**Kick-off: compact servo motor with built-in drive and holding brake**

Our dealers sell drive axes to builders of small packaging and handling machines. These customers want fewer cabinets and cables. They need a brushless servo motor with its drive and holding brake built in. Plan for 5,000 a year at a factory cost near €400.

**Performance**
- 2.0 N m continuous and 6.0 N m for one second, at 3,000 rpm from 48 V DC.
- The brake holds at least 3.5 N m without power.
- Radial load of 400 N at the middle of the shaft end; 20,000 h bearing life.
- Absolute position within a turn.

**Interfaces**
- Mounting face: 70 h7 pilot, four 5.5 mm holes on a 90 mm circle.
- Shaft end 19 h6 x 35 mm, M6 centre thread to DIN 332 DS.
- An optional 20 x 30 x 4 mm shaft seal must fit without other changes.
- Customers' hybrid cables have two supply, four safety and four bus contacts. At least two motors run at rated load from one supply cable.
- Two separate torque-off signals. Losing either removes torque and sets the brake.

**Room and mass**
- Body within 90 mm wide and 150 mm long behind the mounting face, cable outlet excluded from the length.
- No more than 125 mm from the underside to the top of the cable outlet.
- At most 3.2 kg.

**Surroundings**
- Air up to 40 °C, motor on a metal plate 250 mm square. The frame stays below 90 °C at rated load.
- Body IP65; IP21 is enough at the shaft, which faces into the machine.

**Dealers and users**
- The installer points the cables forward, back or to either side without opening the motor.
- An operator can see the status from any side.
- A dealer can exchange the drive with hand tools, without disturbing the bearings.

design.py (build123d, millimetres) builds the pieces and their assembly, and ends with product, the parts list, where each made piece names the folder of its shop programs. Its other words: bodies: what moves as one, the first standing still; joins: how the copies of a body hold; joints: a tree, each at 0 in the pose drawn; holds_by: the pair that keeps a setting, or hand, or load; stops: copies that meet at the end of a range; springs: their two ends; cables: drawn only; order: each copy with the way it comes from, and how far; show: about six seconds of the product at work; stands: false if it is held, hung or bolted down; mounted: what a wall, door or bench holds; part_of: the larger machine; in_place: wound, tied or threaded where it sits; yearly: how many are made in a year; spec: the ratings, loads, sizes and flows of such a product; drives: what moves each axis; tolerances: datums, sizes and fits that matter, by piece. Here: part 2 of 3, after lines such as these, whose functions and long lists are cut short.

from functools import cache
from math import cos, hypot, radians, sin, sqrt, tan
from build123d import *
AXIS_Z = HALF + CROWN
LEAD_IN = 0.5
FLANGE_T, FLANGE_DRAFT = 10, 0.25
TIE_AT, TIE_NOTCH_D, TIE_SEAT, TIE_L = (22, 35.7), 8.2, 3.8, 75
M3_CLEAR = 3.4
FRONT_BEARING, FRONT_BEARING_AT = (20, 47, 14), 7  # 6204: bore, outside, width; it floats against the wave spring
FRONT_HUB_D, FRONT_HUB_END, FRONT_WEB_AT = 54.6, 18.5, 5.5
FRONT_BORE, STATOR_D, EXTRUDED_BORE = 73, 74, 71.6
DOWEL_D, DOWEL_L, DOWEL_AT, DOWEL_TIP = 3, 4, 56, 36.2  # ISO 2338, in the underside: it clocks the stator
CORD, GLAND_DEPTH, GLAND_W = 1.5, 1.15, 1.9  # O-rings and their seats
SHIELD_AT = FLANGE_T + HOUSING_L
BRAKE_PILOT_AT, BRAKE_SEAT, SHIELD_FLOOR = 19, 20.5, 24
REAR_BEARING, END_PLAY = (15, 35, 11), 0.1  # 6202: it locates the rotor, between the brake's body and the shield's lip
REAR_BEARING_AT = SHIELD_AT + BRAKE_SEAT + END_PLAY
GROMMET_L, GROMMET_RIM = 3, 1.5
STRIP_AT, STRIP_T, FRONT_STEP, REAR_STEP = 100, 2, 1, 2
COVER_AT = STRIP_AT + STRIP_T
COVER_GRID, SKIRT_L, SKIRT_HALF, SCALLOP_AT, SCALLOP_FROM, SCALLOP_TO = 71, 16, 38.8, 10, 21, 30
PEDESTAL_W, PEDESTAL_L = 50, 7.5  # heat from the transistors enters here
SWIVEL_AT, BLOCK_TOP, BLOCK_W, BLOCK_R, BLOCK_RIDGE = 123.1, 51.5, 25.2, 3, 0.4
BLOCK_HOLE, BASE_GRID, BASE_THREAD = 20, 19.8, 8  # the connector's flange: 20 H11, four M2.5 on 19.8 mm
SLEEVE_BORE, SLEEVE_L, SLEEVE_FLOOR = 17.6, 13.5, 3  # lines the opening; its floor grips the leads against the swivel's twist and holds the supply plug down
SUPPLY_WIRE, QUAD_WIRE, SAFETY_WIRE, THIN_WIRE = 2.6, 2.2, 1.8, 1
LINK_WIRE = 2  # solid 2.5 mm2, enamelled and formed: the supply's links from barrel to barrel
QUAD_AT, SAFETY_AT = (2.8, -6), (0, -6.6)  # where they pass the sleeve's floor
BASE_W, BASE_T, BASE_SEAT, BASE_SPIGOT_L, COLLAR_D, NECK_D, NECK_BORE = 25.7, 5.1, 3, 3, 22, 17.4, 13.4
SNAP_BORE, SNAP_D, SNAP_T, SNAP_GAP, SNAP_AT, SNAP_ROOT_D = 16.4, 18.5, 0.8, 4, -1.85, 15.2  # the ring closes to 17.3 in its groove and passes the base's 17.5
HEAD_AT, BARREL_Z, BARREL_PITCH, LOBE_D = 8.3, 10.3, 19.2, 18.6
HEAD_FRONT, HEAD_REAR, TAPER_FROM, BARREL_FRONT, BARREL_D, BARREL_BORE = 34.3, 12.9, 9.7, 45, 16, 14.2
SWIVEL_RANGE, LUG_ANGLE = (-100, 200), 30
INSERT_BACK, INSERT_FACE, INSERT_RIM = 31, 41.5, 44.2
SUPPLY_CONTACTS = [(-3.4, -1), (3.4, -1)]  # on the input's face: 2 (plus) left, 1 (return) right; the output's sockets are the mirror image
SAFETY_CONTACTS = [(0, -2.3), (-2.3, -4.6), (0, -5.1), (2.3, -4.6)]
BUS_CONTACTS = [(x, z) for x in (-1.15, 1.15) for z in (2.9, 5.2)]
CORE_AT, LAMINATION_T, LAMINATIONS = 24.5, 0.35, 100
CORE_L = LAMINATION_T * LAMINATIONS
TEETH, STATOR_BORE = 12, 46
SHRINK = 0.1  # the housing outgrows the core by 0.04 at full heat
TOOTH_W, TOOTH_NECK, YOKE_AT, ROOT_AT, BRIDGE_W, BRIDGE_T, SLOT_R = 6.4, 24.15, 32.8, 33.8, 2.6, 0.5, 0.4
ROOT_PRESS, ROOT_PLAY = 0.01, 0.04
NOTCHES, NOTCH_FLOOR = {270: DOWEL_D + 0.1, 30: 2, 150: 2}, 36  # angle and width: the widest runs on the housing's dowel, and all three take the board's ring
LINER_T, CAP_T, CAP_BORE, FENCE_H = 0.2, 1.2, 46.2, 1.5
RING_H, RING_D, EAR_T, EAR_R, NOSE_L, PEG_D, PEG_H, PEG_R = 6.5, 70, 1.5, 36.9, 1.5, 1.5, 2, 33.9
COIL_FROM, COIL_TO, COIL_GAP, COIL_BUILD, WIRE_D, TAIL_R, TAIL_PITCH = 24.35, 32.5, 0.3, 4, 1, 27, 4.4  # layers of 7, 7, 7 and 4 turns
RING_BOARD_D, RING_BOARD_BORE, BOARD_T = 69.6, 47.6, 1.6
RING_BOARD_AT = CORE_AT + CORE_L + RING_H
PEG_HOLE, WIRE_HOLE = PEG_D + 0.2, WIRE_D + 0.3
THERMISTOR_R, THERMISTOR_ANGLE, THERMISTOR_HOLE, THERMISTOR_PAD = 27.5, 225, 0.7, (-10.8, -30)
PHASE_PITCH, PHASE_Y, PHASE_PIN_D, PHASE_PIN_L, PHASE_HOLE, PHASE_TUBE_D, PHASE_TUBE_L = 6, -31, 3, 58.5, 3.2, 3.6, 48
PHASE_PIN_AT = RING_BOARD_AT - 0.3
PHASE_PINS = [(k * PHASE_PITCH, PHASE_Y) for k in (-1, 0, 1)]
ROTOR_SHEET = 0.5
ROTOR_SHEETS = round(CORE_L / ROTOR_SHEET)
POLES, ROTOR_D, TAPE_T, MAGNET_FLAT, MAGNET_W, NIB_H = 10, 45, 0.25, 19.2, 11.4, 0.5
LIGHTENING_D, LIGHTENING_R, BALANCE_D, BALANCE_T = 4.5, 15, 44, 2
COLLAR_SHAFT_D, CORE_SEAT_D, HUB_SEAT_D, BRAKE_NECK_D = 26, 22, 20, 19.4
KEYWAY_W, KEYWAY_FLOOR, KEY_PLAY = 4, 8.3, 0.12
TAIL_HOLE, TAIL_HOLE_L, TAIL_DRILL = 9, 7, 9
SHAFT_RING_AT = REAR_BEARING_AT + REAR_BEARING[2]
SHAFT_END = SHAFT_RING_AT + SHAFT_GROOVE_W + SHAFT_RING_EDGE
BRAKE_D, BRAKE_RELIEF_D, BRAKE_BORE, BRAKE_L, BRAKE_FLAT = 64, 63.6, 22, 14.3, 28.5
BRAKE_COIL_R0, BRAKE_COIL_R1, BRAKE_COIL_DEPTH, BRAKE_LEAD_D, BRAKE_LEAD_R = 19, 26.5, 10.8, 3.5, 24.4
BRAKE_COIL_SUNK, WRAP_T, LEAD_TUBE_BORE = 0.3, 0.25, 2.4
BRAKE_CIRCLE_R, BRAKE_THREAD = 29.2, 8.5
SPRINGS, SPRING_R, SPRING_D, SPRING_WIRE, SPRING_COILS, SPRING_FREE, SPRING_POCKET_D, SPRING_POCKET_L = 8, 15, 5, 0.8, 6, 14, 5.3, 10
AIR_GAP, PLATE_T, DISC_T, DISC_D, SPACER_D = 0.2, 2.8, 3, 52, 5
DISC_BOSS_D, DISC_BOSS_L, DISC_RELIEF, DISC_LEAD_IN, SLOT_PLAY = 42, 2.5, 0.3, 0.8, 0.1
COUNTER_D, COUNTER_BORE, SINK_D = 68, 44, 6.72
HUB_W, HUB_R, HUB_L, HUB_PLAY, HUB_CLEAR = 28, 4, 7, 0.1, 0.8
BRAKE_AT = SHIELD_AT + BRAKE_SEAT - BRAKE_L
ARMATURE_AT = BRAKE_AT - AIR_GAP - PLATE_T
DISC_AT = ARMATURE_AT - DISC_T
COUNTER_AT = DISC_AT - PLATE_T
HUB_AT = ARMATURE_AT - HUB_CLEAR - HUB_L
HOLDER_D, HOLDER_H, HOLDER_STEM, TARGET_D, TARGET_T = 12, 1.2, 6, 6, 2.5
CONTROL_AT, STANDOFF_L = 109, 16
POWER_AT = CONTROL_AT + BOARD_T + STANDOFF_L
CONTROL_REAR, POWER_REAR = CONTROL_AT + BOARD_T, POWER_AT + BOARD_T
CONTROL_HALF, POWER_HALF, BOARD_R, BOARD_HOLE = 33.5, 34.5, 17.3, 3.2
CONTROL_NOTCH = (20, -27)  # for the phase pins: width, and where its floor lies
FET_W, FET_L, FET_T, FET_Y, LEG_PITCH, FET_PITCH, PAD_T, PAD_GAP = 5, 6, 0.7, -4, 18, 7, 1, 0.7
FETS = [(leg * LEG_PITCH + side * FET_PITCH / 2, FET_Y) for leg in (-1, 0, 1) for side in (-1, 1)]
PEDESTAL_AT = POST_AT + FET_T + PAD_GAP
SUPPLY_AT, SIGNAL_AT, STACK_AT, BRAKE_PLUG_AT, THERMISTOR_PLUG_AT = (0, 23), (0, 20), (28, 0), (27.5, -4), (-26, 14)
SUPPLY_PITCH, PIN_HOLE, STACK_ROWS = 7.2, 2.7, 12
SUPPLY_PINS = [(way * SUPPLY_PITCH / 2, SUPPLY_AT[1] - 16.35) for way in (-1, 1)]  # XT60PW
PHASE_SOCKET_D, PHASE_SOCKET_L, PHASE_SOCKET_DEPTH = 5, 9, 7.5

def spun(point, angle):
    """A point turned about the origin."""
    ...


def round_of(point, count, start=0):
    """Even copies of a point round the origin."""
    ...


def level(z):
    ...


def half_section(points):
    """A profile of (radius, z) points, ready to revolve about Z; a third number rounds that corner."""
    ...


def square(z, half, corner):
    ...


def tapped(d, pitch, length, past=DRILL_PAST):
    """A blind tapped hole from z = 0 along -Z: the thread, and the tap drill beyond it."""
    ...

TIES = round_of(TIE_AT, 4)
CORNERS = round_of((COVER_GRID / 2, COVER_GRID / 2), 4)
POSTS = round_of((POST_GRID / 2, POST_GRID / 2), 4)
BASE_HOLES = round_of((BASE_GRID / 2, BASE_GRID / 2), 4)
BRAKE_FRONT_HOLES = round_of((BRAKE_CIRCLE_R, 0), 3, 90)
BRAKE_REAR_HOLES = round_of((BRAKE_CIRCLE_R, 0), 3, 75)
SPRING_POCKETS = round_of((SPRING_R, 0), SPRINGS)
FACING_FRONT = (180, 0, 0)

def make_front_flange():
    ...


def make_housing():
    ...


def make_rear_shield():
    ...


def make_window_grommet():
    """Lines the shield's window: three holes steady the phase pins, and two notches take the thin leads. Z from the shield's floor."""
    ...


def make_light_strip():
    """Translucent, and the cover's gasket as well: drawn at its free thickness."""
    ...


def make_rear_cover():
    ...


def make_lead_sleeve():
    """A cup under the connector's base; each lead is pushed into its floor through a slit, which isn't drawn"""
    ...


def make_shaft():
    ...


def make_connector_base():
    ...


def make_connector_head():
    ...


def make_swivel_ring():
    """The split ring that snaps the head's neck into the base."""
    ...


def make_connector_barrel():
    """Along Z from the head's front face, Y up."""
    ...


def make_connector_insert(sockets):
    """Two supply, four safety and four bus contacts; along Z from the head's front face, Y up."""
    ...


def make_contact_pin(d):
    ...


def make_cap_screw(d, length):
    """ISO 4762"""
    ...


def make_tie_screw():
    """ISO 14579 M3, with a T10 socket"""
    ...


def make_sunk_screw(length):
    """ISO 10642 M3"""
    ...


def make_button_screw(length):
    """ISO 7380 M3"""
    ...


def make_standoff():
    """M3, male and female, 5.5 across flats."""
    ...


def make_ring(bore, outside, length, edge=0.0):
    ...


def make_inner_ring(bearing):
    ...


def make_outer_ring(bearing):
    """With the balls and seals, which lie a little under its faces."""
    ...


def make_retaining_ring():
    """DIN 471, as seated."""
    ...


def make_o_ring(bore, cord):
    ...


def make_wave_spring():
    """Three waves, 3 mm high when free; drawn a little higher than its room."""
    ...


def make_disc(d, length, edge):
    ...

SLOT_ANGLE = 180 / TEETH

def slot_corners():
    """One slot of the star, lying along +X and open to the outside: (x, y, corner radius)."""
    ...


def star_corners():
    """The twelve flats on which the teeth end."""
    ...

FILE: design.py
def make_tooth_lamination():
    """Thin bridges at the bore hold the teeth together."""
    with BuildSketch() as slot:
        Polygon(*[c[:2] for c in slot_corners()], align=None)
        fillet(slot.vertices(), SLOT_R)
    with BuildPart() as lamination:
        with BuildSketch():
            Polygon(*star_corners(), align=None)
            Circle(STATOR_BORE / 2, mode=Mode.SUBTRACT)
            with PolarLocations(0, TEETH, SLOT_ANGLE):
                add(slot.sketch, mode=Mode.SUBTRACT)
        extrude(amount=LAMINATION_T)
    return lamination.part


def yoke_corners():
    """The yoke's inside, with a groove for each tooth."""
    side = (TOOTH_W + ROOT_PLAY) / 2
    tooth = [(YOKE_AT, -side), (ROOT_AT, -side), (ROOT_AT, side), (YOKE_AT, side), (YOKE_AT, YOKE_AT * tan(radians(SLOT_ANGLE)))]
    return [spun(corner, 2 * SLOT_ANGLE * k) for k in range(TEETH) for corner in tooth]


def notch_corners(angle, play=0.0, end=STATOR_D / 2 + 1):
    side, floor = NOTCHES[angle] / 2 - play, NOTCH_FLOOR + play
    return [spun(corner, angle) for corner in ((floor, -side), (end, -side), (end, side), (floor, side))]


def make_yoke_lamination():
    with BuildPart() as lamination:
        with BuildSketch():
            Circle((STATOR_D + SHRINK) / 2)
            for corners in (yoke_corners(), *map(notch_corners, NOTCHES)):
                Polygon(*corners, align=None, mode=Mode.SUBTRACT)
        extrude(amount=LAMINATION_T)
    return lamination.part


def make_end_cap():
    """Covers the ends of all twelve teeth; each coil's liner binds it to its tooth."""
    with BuildPart() as cap:
        with BuildSketch():
            with PolarLocations(STATOR_BORE / 2, TEETH):
                Rectangle(COIL_TO - STATOR_BORE / 2, TOOTH_W, align=(Align.MIN, Align.CENTER))
            Circle(TOOTH_NECK)
            Circle(CAP_BORE / 2, mode=Mode.SUBTRACT)
        extrude(amount=CAP_T)
        revolve(half_section([(CAP_BORE / 2, CAP_T), (TOOTH_NECK, CAP_T), (TOOTH_NECK - 0.05, CAP_T + FENCE_H), (CAP_BORE / 2 + 0.05, CAP_T + FENCE_H)]), Axis.Z)
    return cap.part


PEG_ANGLES = (30, 150, 240)  # uneven, so that the board fits one way only
PEGS = [spun((PEG_R, 0), angle) for angle in PEG_ANGLES]


def make_board_ring():
    """Stands on the yoke with a nose in each notch, and carries the winding board on three pegs."""
    with BuildPart() as ring:
        revolve(half_section([(0, 0), (RING_D / 2, 0), (RING_D / 2 - 0.09, RING_H), (0, RING_H)]), Axis.Z)
        with BuildSketch():
            for angle, width in NOTCHES.items():
                with PolarLocations(YOKE_AT + 1, 1, angle):
                    Rectangle(EAR_R - YOKE_AT - 1, width - 0.1, align=(Align.MIN, Align.CENTER))
        extrude(amount=EAR_T)
        with BuildSketch():
            for angle in NOTCHES:
                Polygon(*notch_corners(angle, 0.05, EAR_R), align=None)
        extrude(amount=-NOSE_L)
        with BuildSketch():
            RegularPolygon(YOKE_AT + 0.05, TEETH, major_radius=False, rotation=SLOT_ANGLE)
        extrude(amount=RING_H, taper=-1, mode=Mode.SUBTRACT)
        with Locations(*[(x, y, RING_H + PEG_H / 2) for x, y in PEGS]):
            Cone(PEG_D / 2, PEG_D / 2 - 0.05, PEG_H)
    return ring.part


TAILS = [(TAIL_R, -TAIL_PITCH / 2), (TAIL_R, TAIL_PITCH / 2)]
COIL_HOLE = (TOOTH_W + 0.04 + 2 * LINER_T, CORE_L + 2 * CAP_T + 2 * LINER_T)
COIL_KNEE = (COIL_BUILD + (COIL_HOLE[0] + COIL_GAP) / 2) / tan(radians(SLOT_ANGLE))


def coil_section(r):
    """The coil's outline at a distance from the axis: it fills its half of each slot, up to four layers."""
    build = min(r, COIL_KNEE) * tan(radians(SLOT_ANGLE)) - (COIL_HOLE[0] + COIL_GAP) / 2
    with BuildSketch(Plane.YZ.offset(r)) as section:
        RectangleRounded(COIL_HOLE[0] + 2 * build, COIL_HOLE[1] + 2 * build, build + 0.2)
    return section.sketch


def make_slot_liner():
    """The paper former on which a coil is wound; Z from the middle of the core."""
    with BuildPart() as liner:
        with BuildSketch(Plane.YZ.offset(COIL_FROM)):
            Rectangle(*COIL_HOLE)
        extrude(amount=COIL_TO - COIL_FROM)
        extrude(coil_section(COIL_FROM), -LINER_T)
        extrude(coil_section(COIL_TO), LINER_T)
        with BuildSketch(Plane.YZ):
            Rectangle(*[size - 2 * LINER_T for size in COIL_HOLE])
        extrude(amount=YOKE_AT, mode=Mode.SUBTRACT)
    return liner.part


def make_coil():
    """The winding of one tooth, with its two tails; Z from the middle of the core."""
    with BuildPart() as coil:
        loft([coil_section(r) for r in (COIL_FROM, COIL_KNEE, COIL_TO)], ruled=True)
        with BuildSketch(Plane.YZ):
            Rectangle(*COIL_HOLE)
        extrude(amount=YOKE_AT, mode=Mode.SUBTRACT)
        with BuildSketch(level(CORE_L / 2 + CAP_T + 1)):
            with Locations(*TAILS):
                Circle(WIRE_D / 2)
        extrude(amount=RING_H - CAP_T + BOARD_T - 0.6)
    return coil.part


def make_thermistor():
    """A glass bead on two legs, which stand in the winding board; Z from the board's front face."""
    with BuildPart() as thermistor:
        with Locations((0, 0, -1.6)):
            Box(2.8, 1.8, 1.8)
        fillet(thermistor.edges(), 0.7)
        with Locations((-0.9, 0, 0.4), (0.9, 0, 0.4)):
            Cylinder(0.2, 3.2)
    return thermistor.part


COIL_TAILS = [[spun(tail, 360 * tooth / TEETH) for tail in TAILS] for tooth in range(TEETH)]
THERMISTOR_LEGS = [spun((THERMISTOR_R + d, 0), THERMISTOR_ANGLE) for d in (-0.9, 0.9)]


def winding_outline():
    with BuildSketch() as outline:
        Circle(RING_BOARD_D / 2)
        Circle(RING_BOARD_BORE / 2, mode=Mode.SUBTRACT)
        for angle in PEG_ANGLES:
            with PolarLocations(PEG_R + 1, 1, angle):
                SlotCenterToCenter(2, PEG_HOLE, mode=Mode.SUBTRACT)
    return outline.sketch


def make_winding_board():
    with BuildPart() as board:
        with BuildSketch():
            add(winding_outline())
            for places, d in ((sum(COIL_TAILS, []), WIRE_HOLE), (THERMISTOR_LEGS, THERMISTOR_HOLE), (PHASE_PINS, PHASE_HOLE)):
                with Locations(*places):
                    Circle(d / 2, mode=Mode.SUBTRACT)
        extrude(amount=BOARD_T)
    return board.part


def make_phase_pin():
    """Soldered into the winding board; it runs under the brake and through the shield into a socket of the power board."""
    with BuildPart() as pin:
        Cylinder(PHASE_PIN_D / 2, PHASE_PIN_L, align=(Align.CENTER, Align.CENTER, Align.MIN))
        chamfer(pin.edges().filter_by(GeomType.CIRCLE), LEAD_IN)
    return pin.part


# Rotor. The keyway lies along +X.


def keyed_bore(d):
    """A bore with the key that enters the shaft's keyway."""
    with BuildSketch() as bore:
        Circle(d / 2)
        with Locations((KEYWAY_FLOOR + 0.3, 0)):
            RectangleRounded(6, KEYWAY_W - KEY_PLAY, 0.3, align=(Align.MIN, Align.CENTER), mode=Mode.SUBTRACT)
    return bore.sketch


def rotor_corners():
    """Ten flats for the magnets, with a nib between each two."""
    seat, pitch = MAGNET_W / 2 + 0.05, 360 / POLES
    return [spun(p, k * pitch) for k in range(POLES) for p in ((MAGNET_FLAT + NIB_H, -seat), (MAGNET_FLAT, -seat), (MAGNET_FLAT, seat), (MAGNET_FLAT + NIB_H, seat))]


LIGHTENING = round_of((LIGHTENING_R, 0), POLES // 2)


def make_rotor_lamination():
    with BuildPart() as lamination:
        with BuildSketch():
            Polygon(*rotor_corners(), align=None)
            add(keyed_bore(CORE_SEAT_D), mode=Mode.SUBTRACT)
            with Locations(*LIGHTENING):
                Circle(LIGHTENING_D / 2, mode=Mode.SUBTRACT)
        extrude(amount=ROTOR_SHEET)
    return lamination.part


def make_magnet():
    with BuildPart() as magnet:
        with BuildSketch():
            Circle(ROTOR_D / 2 - TAPE_T)
            with Locations((MAGNET_FLAT, 0)):
                Rectangle(5, MAGNET_W, align=(Align.MIN, Align.CENTER), mode=Mode.INTERSECT)
        extrude(amount=CORE_L)
    return magnet.part


def make_balance_plate():
    with BuildPart() as plate:
        Cylinder(BALANCE_D / 2, BALANCE_T, align=(Align.CENTER, Align.CENTER, Align.MIN))
        Hole(CORE_SEAT_D / 2)
    return plate.part


def make_magnet_holder():
    """Z from the shaft's end."""
    stem, pocket = TAIL_HOLE / 2 + 0.015, TARGET_D / 2 + 0.025
    with BuildPart() as holder:
        revolve(half_section([(0, -HOLDER_STEM), (stem - 0.3, -HOLDER_STEM), (stem, 0.8 - HOLDER_STEM), (stem, 0), (HOLDER_D / 2, 0), (HOLDER_D / 2, HOLDER_H - 0.3), (HOLDER_D / 2 - 0.3, HOLDER_H),
                              (pocket, HOLDER_H), (pocket, HOLDER_H - TARGET_T), (0, HOLDER_H - TARGET_T)]), Axis.Z)
    return holder.part


# Brake. A flat along the bottom of body and plates lets the phase pins pass.


def brake_outline(d):
    with BuildSketch() as outline:
        Circle(d / 2)
        with Locations((0, -BRAKE_FLAT)):
            Rectangle(d, 10, align=(Align.CENTER, Align.MAX), mode=Mode.SUBTRACT)
    return outline.sketch


def make_brake_body():
    with BuildPart() as body:
        revolve(half_section([(BRAKE_BORE / 2, 0), (BRAKE_COIL_R0, 0), (BRAKE_COIL_R0, BRAKE_COIL_DEPTH), (BRAKE_COIL_R1, BRAKE_COIL_DEPTH), (BRAKE_COIL_R1, 0), (BRAKE_RELIEF_D / 2, 0),
                              (BRAKE_RELIEF_D / 2, BRAKE_L / 2), (BRAKE_D / 2, BRAKE_L / 2 + 0.6), (BRAKE_D / 2, BRAKE_L - LEAD_IN), (BRAKE_D / 2 - LEAD_IN, BRAKE_L), (BRAKE_BORE / 2, BRAKE_L)]), Axis.Z)
        extrude(brake_outline(BRAKE_D + 2), BRAKE_L, mode=Mode.INTERSECT)
        with Locations(*[Location((x, y, 0), FACING_FRONT) for x, y in SPRING_POCKETS]):
            Hole(SPRING_POCKET_D / 2, SPRING_POCKET_L)
        with Locations(*[Location((x, y, 0), FACING_FRONT) for x, y in BRAKE_FRONT_HOLES]):
            add(tapped(3, 0.5, BRAKE_THREAD), mode=Mode.SUBTRACT)
        with Locations(*[(x, y, BRAKE_L) for x, y in BRAKE_REAR_HOLES]):
            add(tapped(3, 0.5, BRAKE_THREAD), mode=Mode.SUBTRACT)
        with Locations((0, -BRAKE_LEAD_R, BRAKE_L)):
            Hole(BRAKE_LEAD_D / 2, BRAKE_L - BRAKE_COIL_DEPTH + 1)
    return body.part


def make_armature():
    """Three slots ride on the spacers and take the torque."""
    with BuildPart() as armature:
        with BuildSketch():
            add(brake_outline(BRAKE_D))
            Circle(BRAKE_BORE / 2, mode=Mode.SUBTRACT)
            with PolarLocations(BRAKE_CIRCLE_R + 3.9, 3, 90):
                SlotCenterToCenter(8, SPACER_D + SLOT_PLAY, mode=Mode.SUBTRACT)
        extrude(amount=PLATE_T)
    return armature.part


def make_counterplate():
    with BuildPart() as plate:
        with BuildSketch():
            add(brake_outline(COUNTER_D))
            Circle(COUNTER_BORE / 2, mode=Mode.SUBTRACT)
        extrude(amount=PLATE_T)
        with Locations(*[Location((x, y, 0), FACING_FRONT) for x, y in BRAKE_FRONT_HOLES]):
            CounterSinkHole(M3_CLEAR / 2, SINK_D / 2, PLATE_T, 90)
    return plate.part


def make_friction_disc(stock=0):
    """Both faces rub on their outer band only. The boss reaches into the counterplate's bore, for a longer seat on the hub."""
    band, hole = DISC_BOSS_D / 2, (HUB_W + HUB_PLAY) / 2
    with BuildPart() as disc:
        revolve(half_section([(0, -DISC_BOSS_L), (band - 0.1, -DISC_BOSS_L), (band, 0), (DISC_D / 2, 0), (DISC_D / 2, DISC_T + stock), (band + DISC_RELIEF + stock, DISC_T + stock),
                              (band, DISC_T - DISC_RELIEF), (0, DISC_T - DISC_RELIEF)]), Axis.Z)
        extrude(square(0, hole - stock / 2, HUB_R), 2 * DISC_T, both=True, mode=Mode.SUBTRACT)
        loft([square(DISC_LEAD_IN * (1 - k) - DISC_BOSS_L, hole + DISC_LEAD_IN * k, HUB_R + DISC_LEAD_IN * k) for k in (0, 1)], ruled=True, mode=Mode.SUBTRACT)
    return disc.part


def hub_outline(z, stock):
    """The stock lies on the flats only."""
    return square(z, HUB_W / 2 + stock, HUB_R + 3.5 * stock)


def make_brake_hub(stock=0):
    with BuildPart() as hub:
        extrude(hub_outline(0, stock), HUB_L - 0.4)
        loft([square(HUB_L - 0.4 * (1 - k), HUB_W / 2 - 0.2 - 0.4 * k, HUB_R - 0.2 - 0.4 * k) for k in (0, 1)], ruled=True)  # lead-in, with a land for the punch
        extrude(keyed_bore(HUB_SEAT_D - 2 * stock), HUB_L, mode=Mode.SUBTRACT)
    return hub.part


def make_brake_spring():
    # the coil's envelope as fitted
    return make_ring(SPRING_D - 2 * SPRING_WIRE, SPRING_D, SPRING_POCKET_L + AIR_GAP)


def make_brake_coil():
    """Z from the face of its wrap."""
    with BuildPart() as coil:
        inner, outer, length = BRAKE_COIL_R0 + 0.1 + WRAP_T, BRAKE_COIL_R1 - 0.1 - WRAP_T, BRAKE_COIL_DEPTH - BRAKE_COIL_SUNK - WRAP_T
        revolve(half_section([(inner, WRAP_T), (outer, WRAP_T), (outer, length), (inner, length)]), Axis.Z)
    return coil.part


def make_coil_wrap():
    """Tape all round the brake's coil, open where the leads leave."""
    length = BRAKE_COIL_DEPTH - BRAKE_COIL_SUNK
    with BuildPart() as wrap:
        add(make_ring(2 * BRAKE_COIL_R0 + 0.2, 2 * BRAKE_COIL_R1 - 0.2, length, WRAP_T))
        add(make_brake_coil(), mode=Mode.SUBTRACT)
        with Locations((0, -BRAKE_LEAD_R, length)):
            Hole(LEAD_TUBE_BORE / 2, 1)
    return wrap.part


# Drive. Each board's top side faces the rear.


def control_outline():
    with BuildSketch() as outline:
        RectangleRounded(2 * CONTROL_HALF, 2 * CONTROL_HALF, BOARD_R)
        with Locations((0, CONTROL_NOTCH[1])):
            RectangleRounded(CONTROL_NOTCH[0], 20, 1.5, align=(Align.CENTER, Align.MAX), mode=Mode.SUBTRACT)
    return outline.sketch


def make_control_board():
    with BuildPart() as board:
        extrude(control_outline(), BOARD_T)
        with Locations(*POSTS):
            Hole(BOARD_HOLE / 2)
    return board.part


def make_power_board():
    with BuildPart() as board:
        extrude(square(0, POWER_HALF, BOARD_R), BOARD_T)
        for places, d in ((POSTS, BOARD_HOLE), (SUPPLY_PINS, PIN_HOLE), (PHASE_PINS, PHASE_HOLE)):
            with Locations(*places):
                Hole(d / 2)
    return board.part


def make_transistor():
    with BuildPart() as transistor:
        Box(FET_W, FET_L, FET_T, align=(Align.CENTER, Align.CENTER, Align.MIN))
    return transistor.part


def make_thermal_pad():
    with BuildPart() as pad:
        with BuildSketch():
            RectangleRounded(PEDESTAL_W - 0.5, PEDESTAL_L - 0.5, 1.5)
        extrude(amount=PAD_T)
    return pad.part


# Sockets and plugs mate along Z: width, thickness, the socket's length, how deep the plug enters, the plug's grip. Housings without contacts
SUPPLY_SIZE = (15.6, 8.2, 18.2, 7, 12)
BRAKE_PLUG_SIZE = (7.9, 5, 6.6, 4.8, 2)
THERMISTOR_PLUG_SIZE = (5.8, 4.2, 4.2, 3, 2.7)
SIGNAL_SIZE = (18.2, 4.2, 4.1, 3, 2.7)
STACK_SIZE, PLUG_GRIP = (4, 2 * STACK_ROWS + 0.4, 4.5), 0.04
SUPPLY_LEVEL, SIGNAL_LEVEL = POWER_AT - SUPPLY_SIZE[1] / 2, CONTROL_REAR + SIGNAL_SIZE[1] / 2


def make_phase_socket():
    """Z from the power board toward the motor; a funnel leads the pin into the contact's spring."""
    outside, bore, tail = PHASE_SOCKET_D / 2, (PHASE_PIN_D - PLUG_GRIP) / 2, PHASE_HOLE / 2 - 0.1
    floor = PHASE_SOCKET_L - PHASE_SOCKET_DEPTH
    with BuildPart() as socket:
        revolve(half_section([(0, -BOARD_T - 0.8), (tail, -BOARD_T - 0.8), (tail, 0), (outside, 0), (outside, PHASE_SOCKET_L), (outside - 0.3, PHASE_SOCKET_L), (bore, PHASE_SOCKET_L - 1.5), (bore, floor), (0, floor)]), Axis.Z)
    return socket.part


def plug_section(size, inset):
    """Two cut corners let the plug in one way round only."""
    with BuildSketch() as section:
        Rectangle(size[0] - 2 * inset, size[1] - 2 * inset)
        chamfer(section.vertices().group_by(Axis.X)[-1], size[1] / 5)
    return section.sketch


def make_socket(size):
    """Z from its mouth."""
    with BuildPart() as socket:
        Box(size[0], size[1], size[2], align=(Align.CENTER, Align.CENTER, Align.MAX))
        extrude(plug_section(size, 0.6), -size[3], mode=Mode.SUBTRACT)
    return socket.part


def make_plug(size):
    """Z from the socket's mouth."""
    with BuildPart() as plug:
        extrude(plug_section(size, 0.6 - PLUG_GRIP / 2), -size[3])
        extrude(plug_section(size, 0.2), size[4])
    return plug.part


def stack_pins():
    with BuildSketch() as pins:
        with GridLocations(2, 2, 2, STACK_ROWS):
            Rectangle(0.5, 0.5)
    return pins.sketch


def make_stack_socket():
    with BuildPart() as socket:
        Box(*STACK_SIZE, align=(Align.CENTER, Align.CENTER, Align.MIN))
        with BuildSketch(level(STACK_SIZE[2])):
            add(stack_pins())
        extrude(amount=-3.8, mode=Mode.SUBTRACT)
    return socket.part


def make_stack_header():
    """Z from the power board toward the control board."""
    with BuildPart() as header:
        extrude(stack_pins(), STANDOFF_L - STACK_SIZE[2] + 3)
        with Locations((0, 0, 0), (0, 0, STANDOFF_L - STACK_SIZE[2] - 2.5)):
            Box(*STACK_SIZE[:2], 2, align=(Align.CENTER, Align.CENTER, Align.MIN))
    return header.part


# Places

MOTOR = Location(Plane((0, 0, AXIS_Z), x_dir=(-1, 0, 0), z_dir=(0, 1, 0)))
SWIVEL = Location((0, SWIVEL_AT, AXIS_Z + BLOCK_TOP))


def at(station, place=(0, 0), turn=0, tip=0):
    """On the motor's axis or beside it, turned about it, and tipped over: 180 faces the front, -90 faces up."""
    return MOTOR * Location((*place, station), (0, 0, turn)) * Location((0, 0, 0), (tip, 0, 0))


def barrel(side, place=(0, 0), out=0):
    return SWIVEL * Location((side * BARREL_PITCH / 2, -HEAD_FRONT, BARREL_Z), (90, 0, 0)) * Location((*place, out))


if __name__ == "__main__":
    tooth_lamination, yoke_lamination, rotor_lamination = make_tooth_lamination(), make_yoke_lamination(), make_rotor_lamination()
    end_cap, liner, coil = make_end_cap(), make_slot_liner(), make_coil()
    phase_pin, phase_tube, phase_socket = make_phase_pin(), make_ring(PHASE_PIN_D - PLUG_GRIP, PHASE_TUBE_D, PHASE_TUBE_L), make_phase_socket()
    magnet, balance_plate, spring, spacer = make_magnet(), make_balance_plate(), make_brake_spring(), make_ring(3.2, SPACER_D, BRAKE_AT - DISC_AT)
    tie_screw, cover_screw, brake_screw, base_screw = make_tie_screw(), make_cap_screw(3, 20), make_cap_screw(3, 10), make_cap_screw(2.5, 10)
    sunk_screw, board_screw, standoff, transistor = make_sunk_screw(16), make_button_screw(6), make_standoff(), make_transistor()
    shell, supply_pin, signal_pin = make_connector_barrel(), make_contact_pin(2), make_contact_pin(0.8)
    pin_foot = INSERT_FACE - HEAD_FRONT - 3
    assembly = Compound(children=[
        at(0) * make_front_flange(),  # Front flange-1
        at(FLANGE_T) * make_housing(),  # Housing-1
        at(SHIELD_AT) * make_rear_shield(),  # Rear shield-1
        at(STRIP_AT) * make_light_strip(),  # Light strip-1
        at(COVER_AT) * make_rear_cover(),  # Rear cover-1
        at(FLANGE_T + GLAND_DEPTH / 2) * make_o_ring(FRONT_BORE, CORD),  # Front O-ring-1
        at(SHIELD_AT - GLAND_DEPTH / 2) * make_o_ring(STATOR_D, CORD),  # Rear O-ring-1
        *[at(TIE_SEAT, place, tip=180) * tie_screw for place in TIES],  # Tie screw
        *[at(COVER_AT + SKIRT_L, place) * cover_screw for place in CORNERS],  # Cover screw
        at(DOWEL_AT, (0, -DOWEL_TIP), tip=90) * make_disc(DOWEL_D, DOWEL_L, 0.3),  # Stator dowel-1
        *[at(CORE_AT + k * LAMINATION_T) * tooth_lamination for k in range(LAMINATIONS)],  # Stator tooth lamination
        *[at(CORE_AT + k * LAMINATION_T) * yoke_lamination for k in range(LAMINATIONS)],  # Stator yoke lamination
        *[at(CORE_AT + CORE_L / 2, turn=2 * SLOT_ANGLE * k) * liner for k in range(TEETH)],  # Slot liner
        at(CORE_AT, tip=180) * end_cap,  # End cap-1
        at(CORE_AT + CORE_L) * end_cap,  # End cap-2
        *[at(CORE_AT + CORE_L / 2, turn=2 * SLOT_ANGLE * k) * coil for k in range(TEETH)],  # Stator coil
        at(CORE_AT + CORE_L) * make_board_ring(),  # Board ring-1
        at(RING_BOARD_AT) * make_winding_board(),  # Winding board-1
        *[at(PHASE_PIN_AT, place) * phase_pin for place in PHASE_PINS],  # Phase pin
        *[at(RING_BOARD_AT + BOARD_T + 1, place) * phase_tube for place in PHASE_PINS],  # Phase pin sleeve
        at(SHIELD_AT + SHIELD_FLOOR) * make_window_grommet(),  # Window grommet-1
        at(RING_BOARD_AT, spun((THERMISTOR_R, 0), THERMISTOR_ANGLE), THERMISTOR_ANGLE) * make_thermistor(),  # Thermistor-1
        at(0) * make_shaft(),  # Shaft-1
        *[at(CORE_AT + k * ROTOR_SHEET) * rotor_lamination for k in range(ROTOR_SHEETS)],  # Rotor lamination
        *[at(station) * balance_plate for station in (CORE_AT - BALANCE_T, CORE_AT + CORE_L)],  # Balance plate
        *[at(CORE_AT, turn=360 * k / POLES) * magnet for k in range(POLES)],  # Rotor magnet
        at(CORE_AT) * make_ring(ROTOR_D - 2 * TAPE_T, ROTOR_D, CORE_L),  # Rotor tape-1
        at(FRONT_BEARING_AT) * make_inner_ring(FRONT_BEARING),  # Front bearing inner ring-1
        at(FRONT_BEARING_AT) * make_outer_ring(FRONT_BEARING),  # Front bearing outer ring-1
        at(SHAFT_RING_AT) * make_retaining_ring(),  # Shaft retaining ring-1
        at(REAR_BEARING_AT) * make_inner_ring(REAR_BEARING),  # Rear bearing inner ring-1
        at(REAR_BEARING_AT) * make_outer_ring(REAR_BEARING),  # Rear bearing outer ring-1
        at(FRONT_WEB_AT) * make_wave_spring(),  # Wave spring-1
        at(HUB_AT) * make_brake_hub(),  # Brake hub-1
        at(DISC_AT) * make_friction_disc(),  # Brake disc-1
        at(COUNTER_AT) * make_counterplate(),  # Brake counterplate-1
        at(ARMATURE_AT) * make_armature(),  # Brake armature-1
        at(BRAKE_AT) * make_brake_body(),  # Brake body-1
        at(BRAKE_AT + BRAKE_COIL_SUNK) * make_brake_coil(),  # Brake coil-1
        at(BRAKE_AT + BRAKE_COIL_SUNK) * make_coil_wrap(),  # Brake coil wrap-1
        at(BRAKE_AT + BRAKE_COIL_DEPTH, (0, -BRAKE_LEAD_R)) * make_ring(LEAD_TUBE_BORE, BRAKE_LEAD_D, BRAKE_L - BRAKE_COIL_DEPTH + 0.5),  # Brake lead sleeve-1
        *[at(BRAKE_AT - AIR_GAP, place) * spring for place in SPRING_POCKETS],  # Brake spring
        *[at(DISC_AT, place) * spacer for place in BRAKE_FRONT_HOLES],  # Brake spacer
        *[at(COUNTER_AT, place, tip=180) * sunk_screw for place in BRAKE_FRONT_HOLES],  # Counterplate screw
        *[at(SHIELD_AT + SHIELD_FLOOR, place) * brake_screw for place in BRAKE_REAR_HOLES],  # Brake screw
        at(SHAFT_END) * make_magnet_holder(),  # Encoder magnet holder-1
        at(SHAFT_END + HOLDER_H - TARGET_T) * make_disc(TARGET_D, TARGET_T, 0.15),  # Encoder magnet-1
        at(CONTROL_AT) * make_control_board(),  # Control board-1
        *[at(POWER_AT, place, tip=180) * standoff for place in POSTS],  # Standoff
        at(POWER_AT) * make_power_board(),  # Power board-1
        *[at(CONTROL_AT, place, tip=180) * board_screw for place in POSTS],  # Board screw
        *[at(POWER_REAR, place) * transistor for place in FETS],  # Power transistor
        at(COVER_AT + PEDESTAL_AT - PAD_T, (0, FET_Y)) * make_thermal_pad(),  # Thermal pad-1
        at(CONTROL_REAR, STACK_AT) * make_stack_socket(),  # Stack socket-1
        at(POWER_AT, STACK_AT, tip=180) * make_stack_header(),  # Stack header-1
        at(SUPPLY_LEVEL, SUPPLY_AT, tip=-90) * make_socket(SUPPLY_SIZE),  # Supply socket-1
        at(SUPPLY_LEVEL, SUPPLY_AT, tip=-90) * make_plug(SUPPLY_SIZE),  # Supply plug-1
        at(SIGNAL_LEVEL, SIGNAL_AT, tip=-90) * make_socket(SIGNAL_SIZE),  # Signal socket-1
        at(SIGNAL_LEVEL, SIGNAL_AT, tip=-90) * make_plug(SIGNAL_SIZE),  # Signal plug-1
        *[at(POWER_AT, place, tip=180) * phase_socket for place in PHASE_PINS],  # Phase socket
        at(CONTROL_AT - BRAKE_PLUG_SIZE[2], BRAKE_PLUG_AT, 90, 180) * make_socket(BRAKE_PLUG_SIZE),  # Brake socket-1
        at(CONTROL_AT - BRAKE_PLUG_SIZE[2], BRAKE_PLUG_AT, 90, 180) * make_plug(BRAKE_PLUG_SIZE),  # Brake plug-1
        at(CONTROL_AT - THERMISTOR_PLUG_SIZE[2], THERMISTOR_PLUG_AT, 90, 180) * make_socket(THERMISTOR_PLUG_SIZE),  # Thermistor socket-1
        at(CONTROL_AT - THERMISTOR_PLUG_SIZE[2], THERMISTOR_PLUG_AT, 90, 180) * make_plug(THERMISTOR_PLUG_SIZE),  # Thermistor plug-1
        SWIVEL * Location((0, 0, -BASE_SPIGOT_L - SLEEVE_L)) * make_lead_sleeve(),  # Lead sleeve-1
        SWIVEL * make_connector_base(),  # Connector base-1
        SWIVEL * Location((0, 0, 0.39)) * make_o_ring(BLOCK_HOLE + 0.5, 1),  # Base O-ring-1
        *[SWIVEL * Location((*place, BASE_SEAT)) * base_screw for place in BASE_HOLES],  # Connector screw
        SWIVEL * make_connector_head(),  # Connector head-1
        SWIVEL * Location((0, 0, 3.7)) * make_o_ring(NECK_D - 1.6, 1),  # Swivel O-ring-1
        SWIVEL * Location((0, 0, SNAP_AT)) * make_swivel_ring(),  # Swivel snap ring-1
        *[barrel(side) * shell for side in (-1, 1)],  # Connector barrel
        barrel(-1) * make_connector_insert(True),  # Output insert-1
        barrel(1) * make_connector_insert(False),  # Input insert-1
        *[barrel(1, place, pin_foot) * supply_pin for place in SUPPLY_CONTACTS],  # Supply pin
        *[barrel(1, place, pin_foot) * signal_pin for place in SAFETY_CONTACTS + BUS_CONTACTS],  # Signal pin
    ])


def copies(name, count):
    return [f"{name}-{k + 1}" for k in range(count)]


def point(station, place=(0, 0)):
    return [-place[0], station, AXIS_Z + place[1]]


def one_by_one(names, way, travel):
    return [{"put": [name], "from": way, "travel": travel} for name in names]


def made(folder, material, finish, **more):
    return {"folder": folder, "material": material, "finish": finish, **more}


def bought(name, material, finish, grams, **more):
    return {"bought": name, "material": material, "finish": finish, "grams": grams, **more}


def lead(d, finish, *points):
    """A cable on the frame through (station, place, heading); a point may name another body first."""
    return {"d": d, "finish": finish, "through": [[p[0] if len(p) > 3 else "frame", point(*p[-3:-1]), p[-1]] for p in points]}


REARWARD, FORWARD, UP, DOWN, LEFT, RIGHT = [0, 1, 0], [0, -1, 0], [0, 0, 1], [0, 0, -1], [-1, 0, 0], [1, 0, 0]
TOOTH_PACK, YOKE_PACK, ROTOR_PACK = copies("Stator tooth lamination", LAMINATIONS), copies("Stator yoke lamination", LAMINATIONS), copies("Rotor lamination", ROTOR_SHEETS)
PINS, PIN_SLEEVES, PIN_SOCKETS = copies("Phase pin", 3), copies("Phase pin sleeve", 3), copies("Phase socket", 3)
LINERS, COILS, MAGNETS = copies("Slot liner", TEETH), copies("Stator coil", TEETH), copies("Rotor magnet", POLES)
TRANSISTORS, BRAKE_SPRINGS = copies("Power transistor", len(FETS)), copies("Brake spring", SPRINGS)
HEAD_PARTS = ["Connector head-1", "Swivel O-ring-1", "Swivel snap ring-1", *copies("Connector barrel", 2), "Output insert-1", "Input insert-1", *copies("Supply pin", 2), *copies("Signal pin", 8)]
CONNECTOR = "twin swivel connector head, 2 x 10 contacts (2 x 30 A, 4 safety, 4 bus), IP65"
BLACK = "#161618 paint"


def pack(name, sheets):
    """Laminations, stacked and bonded as they leave the die."""
    return {"group": name, "steps": [{"put": sheets[:1]}, *one_by_one(sheets[1:], REARWARD, 5)]}


def radially(names, travel):
    return [{"put": [name], "from": [-x, 0, y], "travel": travel} for name, (x, y) in zip(names, round_of((1, 0), len(names)))]


def in_head(length, across, up, heading):
    """A cable's point in the connector's head: ahead of the swivel's axis, and above the barrels' axes."""
    return ("connector head", SWIVEL_AT - length, (across, BLOCK_TOP + BARREL_Z + up), heading)

def connector_lead(d, finish, side, contact, over, neck, grip, end):
    """From the back of an insert, over the head's floor, through the swivel and the sleeve's floor, down to a plug.

    contact: (across, up) from the barrel's axis; over: (across, up) in the head's back; neck and grip: (across, along) from the swivel's axis.
    """
    return lead(d, finish, in_head(INSERT_BACK, side * BARREL_PITCH / 2 + contact[0], contact[1], REARWARD), in_head(TAPER_FROM + 2, *over, REARWARD),
                (SWIVEL_AT + neck[1], (neck[0], BLOCK_TOP + 1), DOWN), (SWIVEL_AT + grip[1], (grip[0], SUPPLY_END + SLEEVE_FLOOR / 2), DOWN), (*end, DOWN))


def barrel_link(d, finish, contact, sag):
    """From a pin of the input barrel to the output barrel's socket of the same number: inner to inner, outer to outer."""
    half = BARREL_PITCH / 2
    reach = half + contact[0]
    return lead(d, finish, in_head(INSERT_BACK, -reach, contact[1], REARWARD), in_head(INSERT_BACK - min(reach, half), 0, contact[1] - sag, LEFT),
                in_head(INSERT_BACK, reach, contact[1], FORWARD))


def fit(r, z, size, **more):
    """A round face with its tolerance."""
    return {"at": [-r, 0, z], "size": size, **more}


SUPPLY_END, SIGNAL_END = SUPPLY_AT[1] + SUPPLY_SIZE[4], SIGNAL_AT[1] + SIGNAL_SIZE[4]
BRAKE_PLUG_END, THERMISTOR_PLUG_END = (CONTROL_AT - size[2] - size[4] for size in (BRAKE_PLUG_SIZE, THERMISTOR_PLUG_SIZE))
RING_BOARD_REAR, WINDOW_AT = RING_BOARD_AT + BOARD_T, SHIELD_AT + SHIELD_FLOOR

product = {
    "name": "Integrated brushless servo motor with holding brake, 80 mm flange",
    "yearly": 5000,
    "pieces": {
        "Front flange": made("front_flange", "aluminium A380", "aluminium"),
        "Housing": made("housing", "aluminium 6063-T6", BLACK),
        "Rear shield": made("rear_shield", "aluminium A380", BLACK),
        "Light strip": made("light_strip", "silicone", "#f4f1d2 plastic"),
        "Rear cover": made("rear_cover", "aluminium A380", BLACK),
        "Shaft": made("shaft", "steel C45", "steel"),
        "Window grommet": made("window_grommet", "silicone", "black rubber"),
        "Lead sleeve": made("lead_sleeve", "silicone", "black rubber"),
        "Stator tooth lamination": made("tooth_lamination", "electrical steel M270-35A", "steel"),
        "Stator yoke lamination": made("yoke_lamination", "electrical steel M270-35A", "steel"),
        "Rotor lamination": made("rotor_lamination", "electrical steel M400-50A", "steel"),
        "End cap": made("end_cap", "PBT-GF30 V0", "#303030 plastic"),
        "Board ring": made("board_ring", "PBT-GF30 V0", "#303030 plastic"),
        "Phase pin": made("phase_pin", "copper", "silver"),
        "Balance plate": made("balance_plate", "brass C260", "brass"),
        "Encoder magnet holder": made("magnet_holder", "brass C360", "brass"),
        "Brake body": made("brake_body", "free-cutting steel 11SMnPb30", "zinc steel"),
        "Brake armature": made("armature", "steel DC01", "steel"),
        "Brake counterplate": made("counterplate", "steel DC01", "steel"),
        "Brake disc": made("friction_disc", "bakelite", "#6b4a2b plastic"),  # a hot-pressed phenolic brake lining, 0.4 at rest on dry steel
        "Brake hub": made("brake_hub", "sintered steel", "blackened steel"),
        "Brake spring": made("brake_spring", "spring steel", "steel"),
        "Thermal pad": made("thermal_pad", "silicone", "#7fa6c9 plastic"),  # ceramic filled, 6 W/mK
        "Winding board": made("winding_board", "FR4", "green"),
        "Control board": made("control_board", "FR4", "green"),
        "Power board": made("power_board", "FR4", "green"),
        "Stator coil": bought("enamelled copper wire 1.0 mm, class F, 25 turns in layers", "copper", "copper", 17.5),
        "Slot liner": bought("folded aramid paper coil former, 0.2 mm, class F", "aramid paper", "#eee6cf plastic", 0.3),
        "Phase pin sleeve": bought("heat-shrink sleeve 4.8/2.4, 48 long, 150 C", "PVDF", "black plastic", 0.25),
        "Stator dowel": {"bought": "ISO2338 3x4"},
        "Brake coil": bought("self-bonding enamelled copper wire 0.25 mm, 720 turns: 24 V 16 W, opens the 3.5 N m brake", "copper", "copper", 46),
        "Brake coil wrap": bought("polyimide insulating tape, wound to 0.25 mm", "polyimide", "#c98a1b plastic", 1.5),
        "Brake lead sleeve": bought("varnished glass fibre sleeving 3.5 x 2.4, 4 long", "glass fibre", "white plastic", 0.03),
        "Rotor magnet": bought("NdFeB N45SH loaf magnet 35 x 11.4 x 3", "NdFeB", "nickel", 8.3),
        "Rotor tape": bought("glass fibre banding tape with epoxy, 0.25 mm", "glass fibre", "#d8d2a8 plastic", 2),
        "Thermistor": bought("NTC thermistor 10k, glass bead", "glass", "#3050a0 plastic", 0.02),
        "Encoder magnet": bought("NdFeB N35SH disc magnet 6 x 2.5, diametrically magnetised, 150 C", "NdFeB", "nickel", 0.53),
        "Front bearing inner ring": {"bought": "BEARING 6204"},  # both bearings have two low-friction seals and are greased for life (2RZ, C3)
        "Front bearing outer ring": {"bought": "BEARING 6204"},
        "Rear bearing inner ring": {"bought": "BEARING 6202"},
        "Rear bearing outer ring": {"bought": "BEARING 6202"},
        "Shaft retaining ring": bought("DIN 471 retaining ring 15 x 1", "spring steel", "steel", 0.7, flexible=True),
        "Wave spring": bought("wave spring washer 46.5 x 40 x 0.5, 3 high, 90 N at 1.5", "spring steel", "steel", 1.7, flexible=True),
        "Front O-ring": {"bought": "ORING 73x1.5"},
        "Rear O-ring": {"bought": "ORING 74x1.5"},
        "Base O-ring": {"bought": "ORING 20.5x1"},
        "Swivel O-ring": {"bought": "ORING 15.8x1"},
        "Tie screw": bought("ISO 14579 M3x75 Torx cap screw, 8.8", "steel", "zinc steel", 4.5,  # all screws, and the standoffs, come with a patch of thread lock (DIN 267-28)
                            threads=[{"male": True, "d": 3, "pitch": 0.5, "from": [0, 0, 18 - TIE_L], "to": [0, 0, -TIE_L]}]),
        "Cover screw": {"bought": "ISO4762 M3x20"},
        "Brake screw": {"bought": "ISO4762 M3x10"},
        "Counterplate screw": {"bought": "ISO10642 M3x16"},
        "Board screw": {"bought": "ISO7380 M3x6"},
        "Connector screw": {"bought": "ISO4762 M2.5x10", "finish": "blackened steel"},
        "Brake spacer": bought("spacer sleeve 5 x 3.2, ground to 6 +-0.01", "steel", "steel", 0.5),
        "Standoff": bought("hexagon standoff M3 x 16, male and female", "brass", "brass", 3.5, threads=[{"male": True, "d": 3, "pitch": 0.5, "from": [0, 0, 0], "to": [0, 0, -6]}, {"male": False, "d": 3, "pitch": 0.5, "from": [0, 0, STANDOFF_L], "to": [0, 0, STANDOFF_L - 7]}]),
        "Power transistor": bought("MOSFET BSC040N10NS5SC, 100 V 100 A, cooled through its metal top", "epoxy", "black plastic", 0.1),
        "Stack socket": bought("socket strip 2 x 12, 2 mm pitch", "PA6", "black plastic", 0.8),
        "Stack header": bought("stacking pin header 2 x 12, 2 mm pitch", "brass", "black plastic", 1.2),
        "Supply socket": bought("XT60PW angled board socket, 30 A, 60 A peak", "PA6", "yellow plastic", 4),
        "Supply plug": bought("XT60 cable plug, 30 A, 60 A peak", "PA6", "yellow plastic", 3.5),
        "Phase socket": bought("lamella board socket for a 3 mm pin, 40 A, 100 A peak", "brass", "gold", 0.9),
        "Signal socket": bought("JST GH 12-way angled board socket", "PA6", "white plastic", 0.5),
        "Signal plug": bought("JST GH 12-way cable plug", "PA6", "white plastic", 0.3),
        "Brake socket": bought("JST PH 2-way board socket, 2 A", "PA6", "white plastic", 0.3),
        "Brake plug": bought("JST PH 2-way cable plug, 2 A", "PA6", "white plastic", 0.1),
        "Thermistor socket": bought("JST GH 2-way board socket", "PA6", "white plastic", 0.15),
        "Thermistor plug": bought("JST GH 2-way cable plug", "PA6", "white plastic", 0.05),
        "Connector base": bought("swivel connector flange 25.7 mm", "zinc", BLACK, 15),
        "Connector head": bought(CONNECTOR, "zinc", BLACK, 36),
        "Swivel snap ring": bought(CONNECTOR, "spring steel", "steel", 0.3, flexible=True),
        "Connector barrel": bought(CONNECTOR, "brass", "nickel", 4),
        "Output insert": bought(CONNECTOR, "PBT-GF30", "#d9761c plastic", 4),
        "Input insert": bought(CONNECTOR, "PBT-GF30", "#d9761c plastic", 2.5),
        "Supply pin": bought(CONNECTOR, "brass", "gold", 0.15),
        "Signal pin": bought(CONNECTOR, "brass", "gold", 0.025),
    },
    "bodies": {
        "frame": ["Housing-1"],
        "rotor": ["Shaft-1", *ROTOR_PACK, *copies("Balance plate", 2), *MAGNETS, "Rotor tape-1", "Front bearing inner ring-1", "Rear bearing inner ring-1", "Shaft retaining ring-1",
                  "Brake hub-1", "Brake disc-1", "Encoder magnet holder-1", "Encoder magnet-1"],  # the disc turns with the hub but floats along it within the air gap
        "armature": ["Brake armature-1"],
        "connector head": HEAD_PARTS,
    },
    "joins": [
        *[[a, b, "glue"] for sheets in (TOOTH_PACK, YOKE_PACK, ROTOR_PACK) for a, b in zip(sheets, sheets[1:])],  # bonding varnish
        *[[sheet, other, "press"] for sheet, teeth in zip(YOKE_PACK, TOOTH_PACK) for other in (teeth, "Housing-1")],  # shrink fits
        *[[sheet, "Shaft-1", "press"] for sheet in ROTOR_PACK],
        ["Stator dowel-1", "Housing-1", "press"],
        ["End cap-1", TOOTH_PACK[0], "glue"], ["End cap-2", TOOTH_PACK[-1], "glue"],  # impregnating resin, as on liners, coils and the board's ring
        *[[liner, other, "glue"] for liner, coil in zip(LINERS, COILS) for other in (coil, "End cap-2")],
        ["Board ring-1", YOKE_PACK[-1], "glue"], ["Winding board-1", "Board ring-1", "glue"],
        *[[name, "Winding board-1", "solder"] for name in [*COILS, *PINS, "Thermistor-1"]],
        *[[pin, other, "press"] for others in (PIN_SLEEVES, PIN_SOCKETS) for pin, other in zip(PINS, others)],  # shrunk on; gripped by the socket's spring
        *[[name, "Shaft-1", "press"] for name in [*copies("Balance plate", 2), "Brake hub-1", "Front bearing inner ring-1", "Rear bearing inner ring-1", "Encoder magnet holder-1"]],
        *[[name, plate, "glue"] for name in MAGNETS for plate in copies("Balance plate", 2)],  # the glue lies on the laminations' flats too
        *[["Rotor tape-1", name, "glue"] for name in MAGNETS],
        ["Encoder magnet-1", "Encoder magnet holder-1", "glue"],
        ["Shaft retaining ring-1", "Shaft-1", "snap"],
        *[[name, "Brake body-1", "glue"] for name in ("Brake coil wrap-1", "Brake lead sleeve-1")], ["Brake coil-1", "Brake coil wrap-1", "glue"],  # potting resin
        ["Window grommet-1", "Rear shield-1", "glue"], ["Lead sleeve-1", "Rear cover-1", "press"],
        ["Thermal pad-1", "Rear cover-1", "glue"],  # it sticks by its own tack
        *[[name, "Power board-1", "solder"] for name in [*TRANSISTORS, *PIN_SOCKETS, "Stack header-1", "Supply socket-1"]],
        *[[f"{name} socket-1", "Control board-1", "solder"] for name in ("Stack", "Signal", "Brake", "Thermistor")],
        *[[f"{name} plug-1", f"{name} socket-1", "press"] for name in ("Supply", "Signal", "Brake", "Thermistor")],  # held by their contacts' springs, the GH plugs by a latch; they come off by hand
    ],
    "joints": [
        {"name": "shaft", "type": "hinge", "on": "frame", "moves": "rotor", "at": point(FRONT_BEARING_AT), "axis": FORWARD},
        {"name": "brake release", "type": "slide", "on": "frame", "moves": "armature", "at": point(ARMATURE_AT), "axis": REARWARD, "range": [0, AIR_GAP]},
        {"name": "connector swivel", "type": "hinge", "on": "frame", "moves": "connector head", "at": point(SWIVEL_AT, (0, BLOCK_TOP)), "axis": UP, "range": list(SWIVEL_RANGE),
         "holds_by": ["Swivel O-ring-1", "Connector base-1"]},
    ],
    "stops": [
        {"joint": "brake release", "at": 0, "between": ["Brake armature-1", "Brake disc-1"]},
        {"joint": "brake release", "at": AIR_GAP, "between": ["Brake armature-1", "Brake body-1"]},
        *[{"joint": "connector swivel", "at": end, "between": ["Connector head-1", "Connector base-1"]} for end in SWIVEL_RANGE],
    ],
    "springs": [{"copy": name, "from": ["armature", point(BRAKE_AT - AIR_GAP, place)], "to": ["frame", point(BRAKE_AT + SPRING_POCKET_L, place)]} for name, place in zip(BRAKE_SPRINGS, SPRING_POCKETS)],
    "drives": [{"joint": "shaft", "by": [TOOTH_PACK[LAMINATIONS // 2], MAGNETS[0]], "rated": 2.0, "peak": 6.0, "speed": 18000, "brake": True}],
    # Supply rails
    #   48 V (24 to 60), 14.4 A rated, 40 A for a second: input barrel, two links in the head, output barrel; from there two 2.5 mm2 wires, supply plug, power board.
    #   Contact 2 (plus, red) is the inner one of each barrel, contact 1 (return, black) the outer one.
    #   A chain of motors shares the first connector's 30 A. The main fuse and the braking clamp are in the machine's supply.
    #   48 V, 1.6 A fuse: the brake's branch on the power board.
    #   12 V, 0.3 A: converter on the power board, for the gate drivers and the next converter.
    #   3.3 V, 0.5 A: converter on the power board, for the current amplifiers and, through the stack header, processor, bus controller and angle sensor.
    #   24 V, 2 x 5 mA: the machine's two torque-off channels, through the signal plug to two optocouplers; a link in the head joins the two barrels, letter to letter.
    # Loads and sensors
    #   Motor, 13.5 A rated, 42 A (59 A crest) for a second: six transistors on the power board, three sockets, three pins, winding board.
    #   Brake, 24 V 0.65 A to open, 10 V to stay open: a switch in each lead on the power board, the lower one pulsed; stack header, brake plug, brake pair.
    #   Winding thermistor: thermistor pair, thermistor plug, processor.
    #   Encoder: a chip on the control board faces the magnet; no cable.
    #   Stop: channel A blocks the gate signals, channel B cuts the gate supply. Either opens both of the brake's switches, and its coil then empties into the 48 V rail.
    #   Bus: a shielded quad from each barrel, signal plug, a transformer and a port of the bus controller each; the quads cross, so that the input reaches the first port.
    # The swivel twists the five leads between the head and the sleeve's floor.
    "cables": [
        *[connector_lead(SUPPLY_WIRE, finish, 1, (x, 0.4), (pole * 4.2, 3.6), (pole * 3.8, 1.5), (pole * SUPPLY_PITCH / 2, SUPPLY_LEVEL - SWIVEL_AT), (SUPPLY_LEVEL, (pole * SUPPLY_PITCH / 2, SUPPLY_END)))
          for pole, (x, _), finish in zip((-1, 1), SUPPLY_CONTACTS, ("red rubber", "black rubber"))],
        *[barrel_link(LINK_WIRE, finish, (x, -2.3), sag) for (x, _), sag, finish in zip(SUPPLY_CONTACTS, (0, 2), ("red rubber", "black rubber"))],
        *[connector_lead(QUAD_WIRE, "green rubber", side, (0, 4), (side * 1.3, 6), (side * 0.3, side * 1.2 + 1.2), (-side * QUAD_AT[0], QUAD_AT[1]), (SIGNAL_LEVEL, (-side * 5, SIGNAL_END))) for side in (-1, 1)],
        connector_lead(SAFETY_WIRE, "grey rubber", 1, (0, -2.3), (0.5, 3.2), (0, -2.6), SAFETY_AT, (SIGNAL_LEVEL, (0, SIGNAL_END))),
        barrel_link(SAFETY_WIRE, "grey rubber", (0, -5.1), 1.6),
        *[lead(THIN_WIRE, "white rubber", (RING_BOARD_REAR, pad, REARWARD), (WINDOW_AT + GROMMET_RIM, pad, REARWARD), (WINDOW_AT + 5.5 + way * 0.6, (-18, -31), RIGHT),
               (WINDOW_AT + 5 + way * 0.6, (-30, -16), UP), (WINDOW_AT + 1.8 + way * 0.6, (THERMISTOR_PLUG_AT[0], THERMISTOR_PLUG_AT[1] - 6), UP),
               (THERMISTOR_PLUG_END, (THERMISTOR_PLUG_AT[0], THERMISTOR_PLUG_AT[1] - way * 0.6), REARWARD))
          for way in (-1, 1) for pad in [(THERMISTOR_PAD[0] + way, THERMISTOR_PAD[1])]],
        *[lead(THIN_WIRE, finish, (BRAKE_AT + BRAKE_COIL_DEPTH, hole, REARWARD), (WINDOW_AT + GROMMET_RIM, hole, REARWARD), (WINDOW_AT + 5, (9, -26 + way * 0.6), LEFT),
               (WINDOW_AT + 1.2 - way * 0.5, (29 - way * 0.6, -17), UP), (WINDOW_AT + 1.2 - way * 0.5, (BRAKE_PLUG_AT[0], BRAKE_PLUG_AT[1] - 4), UP),
               (BRAKE_PLUG_END, (BRAKE_PLUG_AT[0], BRAKE_PLUG_AT[1] + way), REARWARD))
          for way, finish in ((-1, "red rubber"), (1, "blue rubber")) for hole in [(0, 0.55 * way - BRAKE_LEAD_R)]],
    ],
    "order": [
        {"group": "stator", "steps": [
            pack("teeth", TOOTH_PACK), {"put": ["@teeth"]},
            {"put": ["End cap-1"], "from": FORWARD, "travel": 10}, {"put": ["End cap-2"], "from": REARWARD, "travel": 10},
            *[{"group": coil, "steps": [{"put": [liner]}, {"put": [coil], "in_place": "wound"}]} for liner, coil in zip(LINERS, COILS)],
            *radially([f"@{coil}" for coil in COILS], 12),  # the teeth pair up from the first, and the second coil of each pair is wound the other way
            pack("yoke", YOKE_PACK), {"put": ["@yoke"], "from": FORWARD, "travel": 45},
            {"put": ["Board ring-1"], "from": REARWARD, "travel": 15},
            {"group": "ring board", "steps": [
                {"put": ["Winding board-1"]}, {"put": ["Thermistor-1"], "from": FORWARD, "travel": 10},
                {"put": PINS, "from": REARWARD, "travel": 10}, {"put": PIN_SLEEVES, "from": REARWARD, "travel": 60}]},
            {"put": ["@ring board"], "from": REARWARD, "travel": 10}]},
        {"group": "housed stator", "steps": [
            {"put": ["Housing-1"]}, {"put": ["Stator dowel-1"], "from": DOWN, "travel": 10}, {"put": ["@stator"], "from": REARWARD, "travel": 55}]},
        {"group": "rotor", "steps": [
            {"put": ["Shaft-1"]}, pack("rotor core", ROTOR_PACK), *one_by_one(["Balance plate-1", "@rotor core"], REARWARD, 90),
            *radially(MAGNETS, 10),
            {"put": ["Balance plate-2"], "from": REARWARD, "travel": 50},
            {"put": ["Rotor tape-1"], "in_place": "wound"},
            {"put": ["Brake hub-1"], "from": REARWARD, "travel": 40},
            {"put": ["Front bearing inner ring-1", "Front bearing outer ring-1"], "from": FORWARD, "travel": 60},  # with the shaft's tail on the anvil
            {"put": ["Encoder magnet holder-1"], "from": REARWARD, "travel": 10}]},  # with its tip on the anvil; stator, brake and rear bearing pass over the holder
        {"group": "brake", "steps": [  # screwed shut on a square mandrel, so that its springs hold the disc centred and clocked
            {"put": ["Brake body-1"]},
            {"group": "wrapped coil", "steps": [{"put": ["Brake coil-1"]}, {"put": ["Brake coil wrap-1"], "in_place": "wound"}]},
            {"put": ["Brake lead sleeve-1"], "from": REARWARD, "travel": 10},
            {"put": ["@wrapped coil"], "from": FORWARD, "travel": 15},
            {"put": [*BRAKE_SPRINGS, *copies("Brake spacer", 3)], "from": FORWARD, "travel": 15},
            *one_by_one(["Brake armature-1", "Brake disc-1", "Brake counterplate-1"], FORWARD, 15),
            {"put": copies("Counterplate screw", 3), "from": FORWARD, "travel": 20}]},
        {"group": "shield", "steps": [{"put": ["Rear shield-1"]}, {"put": ["Rear O-ring-1"], "from": FORWARD, "travel": 10}]},
        {"group": "power", "steps": [
            {"put": ["Power board-1"]}, {"put": TRANSISTORS, "from": REARWARD, "travel": 5},
            {"put": ["Stack header-1", "Supply socket-1", *PIN_SOCKETS], "from": FORWARD, "travel": 10}]},
        {"group": "control", "steps": [
            {"put": ["Control board-1"]}, {"put": ["Stack socket-1", "Signal socket-1"], "from": REARWARD, "travel": 10},
            {"put": ["Brake socket-1", "Thermistor socket-1"], "from": FORWARD, "travel": 10},
            {"put": ["Signal plug-1"], "from": UP, "travel": 10}]},  # with the board tipped up on its top edge in the cover's mouth
        {"group": "head", "steps": [{"put": HEAD_PARTS[:1] + HEAD_PARTS[2:]}, {"put": ["Swivel O-ring-1"], "from": DOWN, "travel": 10}]},
        {"group": "drive", "steps": [  # supply and signal plug hang on the head's leads, which are threaded through the base first
            {"put": ["Rear cover-1"]}, *one_by_one(["Thermal pad-1", "@power"], FORWARD, 35),
            {"put": copies("Standoff", 4), "from": FORWARD, "travel": 35},
            {"put": ["Supply plug-1"], "from": UP, "travel": 40},
            *one_by_one(["Lead sleeve-1", "Base O-ring-1", "Connector base-1"], UP, 20),
            {"put": copies("Connector screw", 4), "from": UP, "travel": 15},
            {"put": ["@head"], "from": UP, "travel": 15},
            {"put": ["@control"], "from": FORWARD, "travel": 20},
            {"put": copies("Board screw", 4), "from": FORWARD, "travel": 20},
            {"put": ["Brake plug-1", "Thermistor plug-1"], "from": FORWARD, "travel": 10}]},  # on the motor's leads, with the drive held 25 mm behind its place
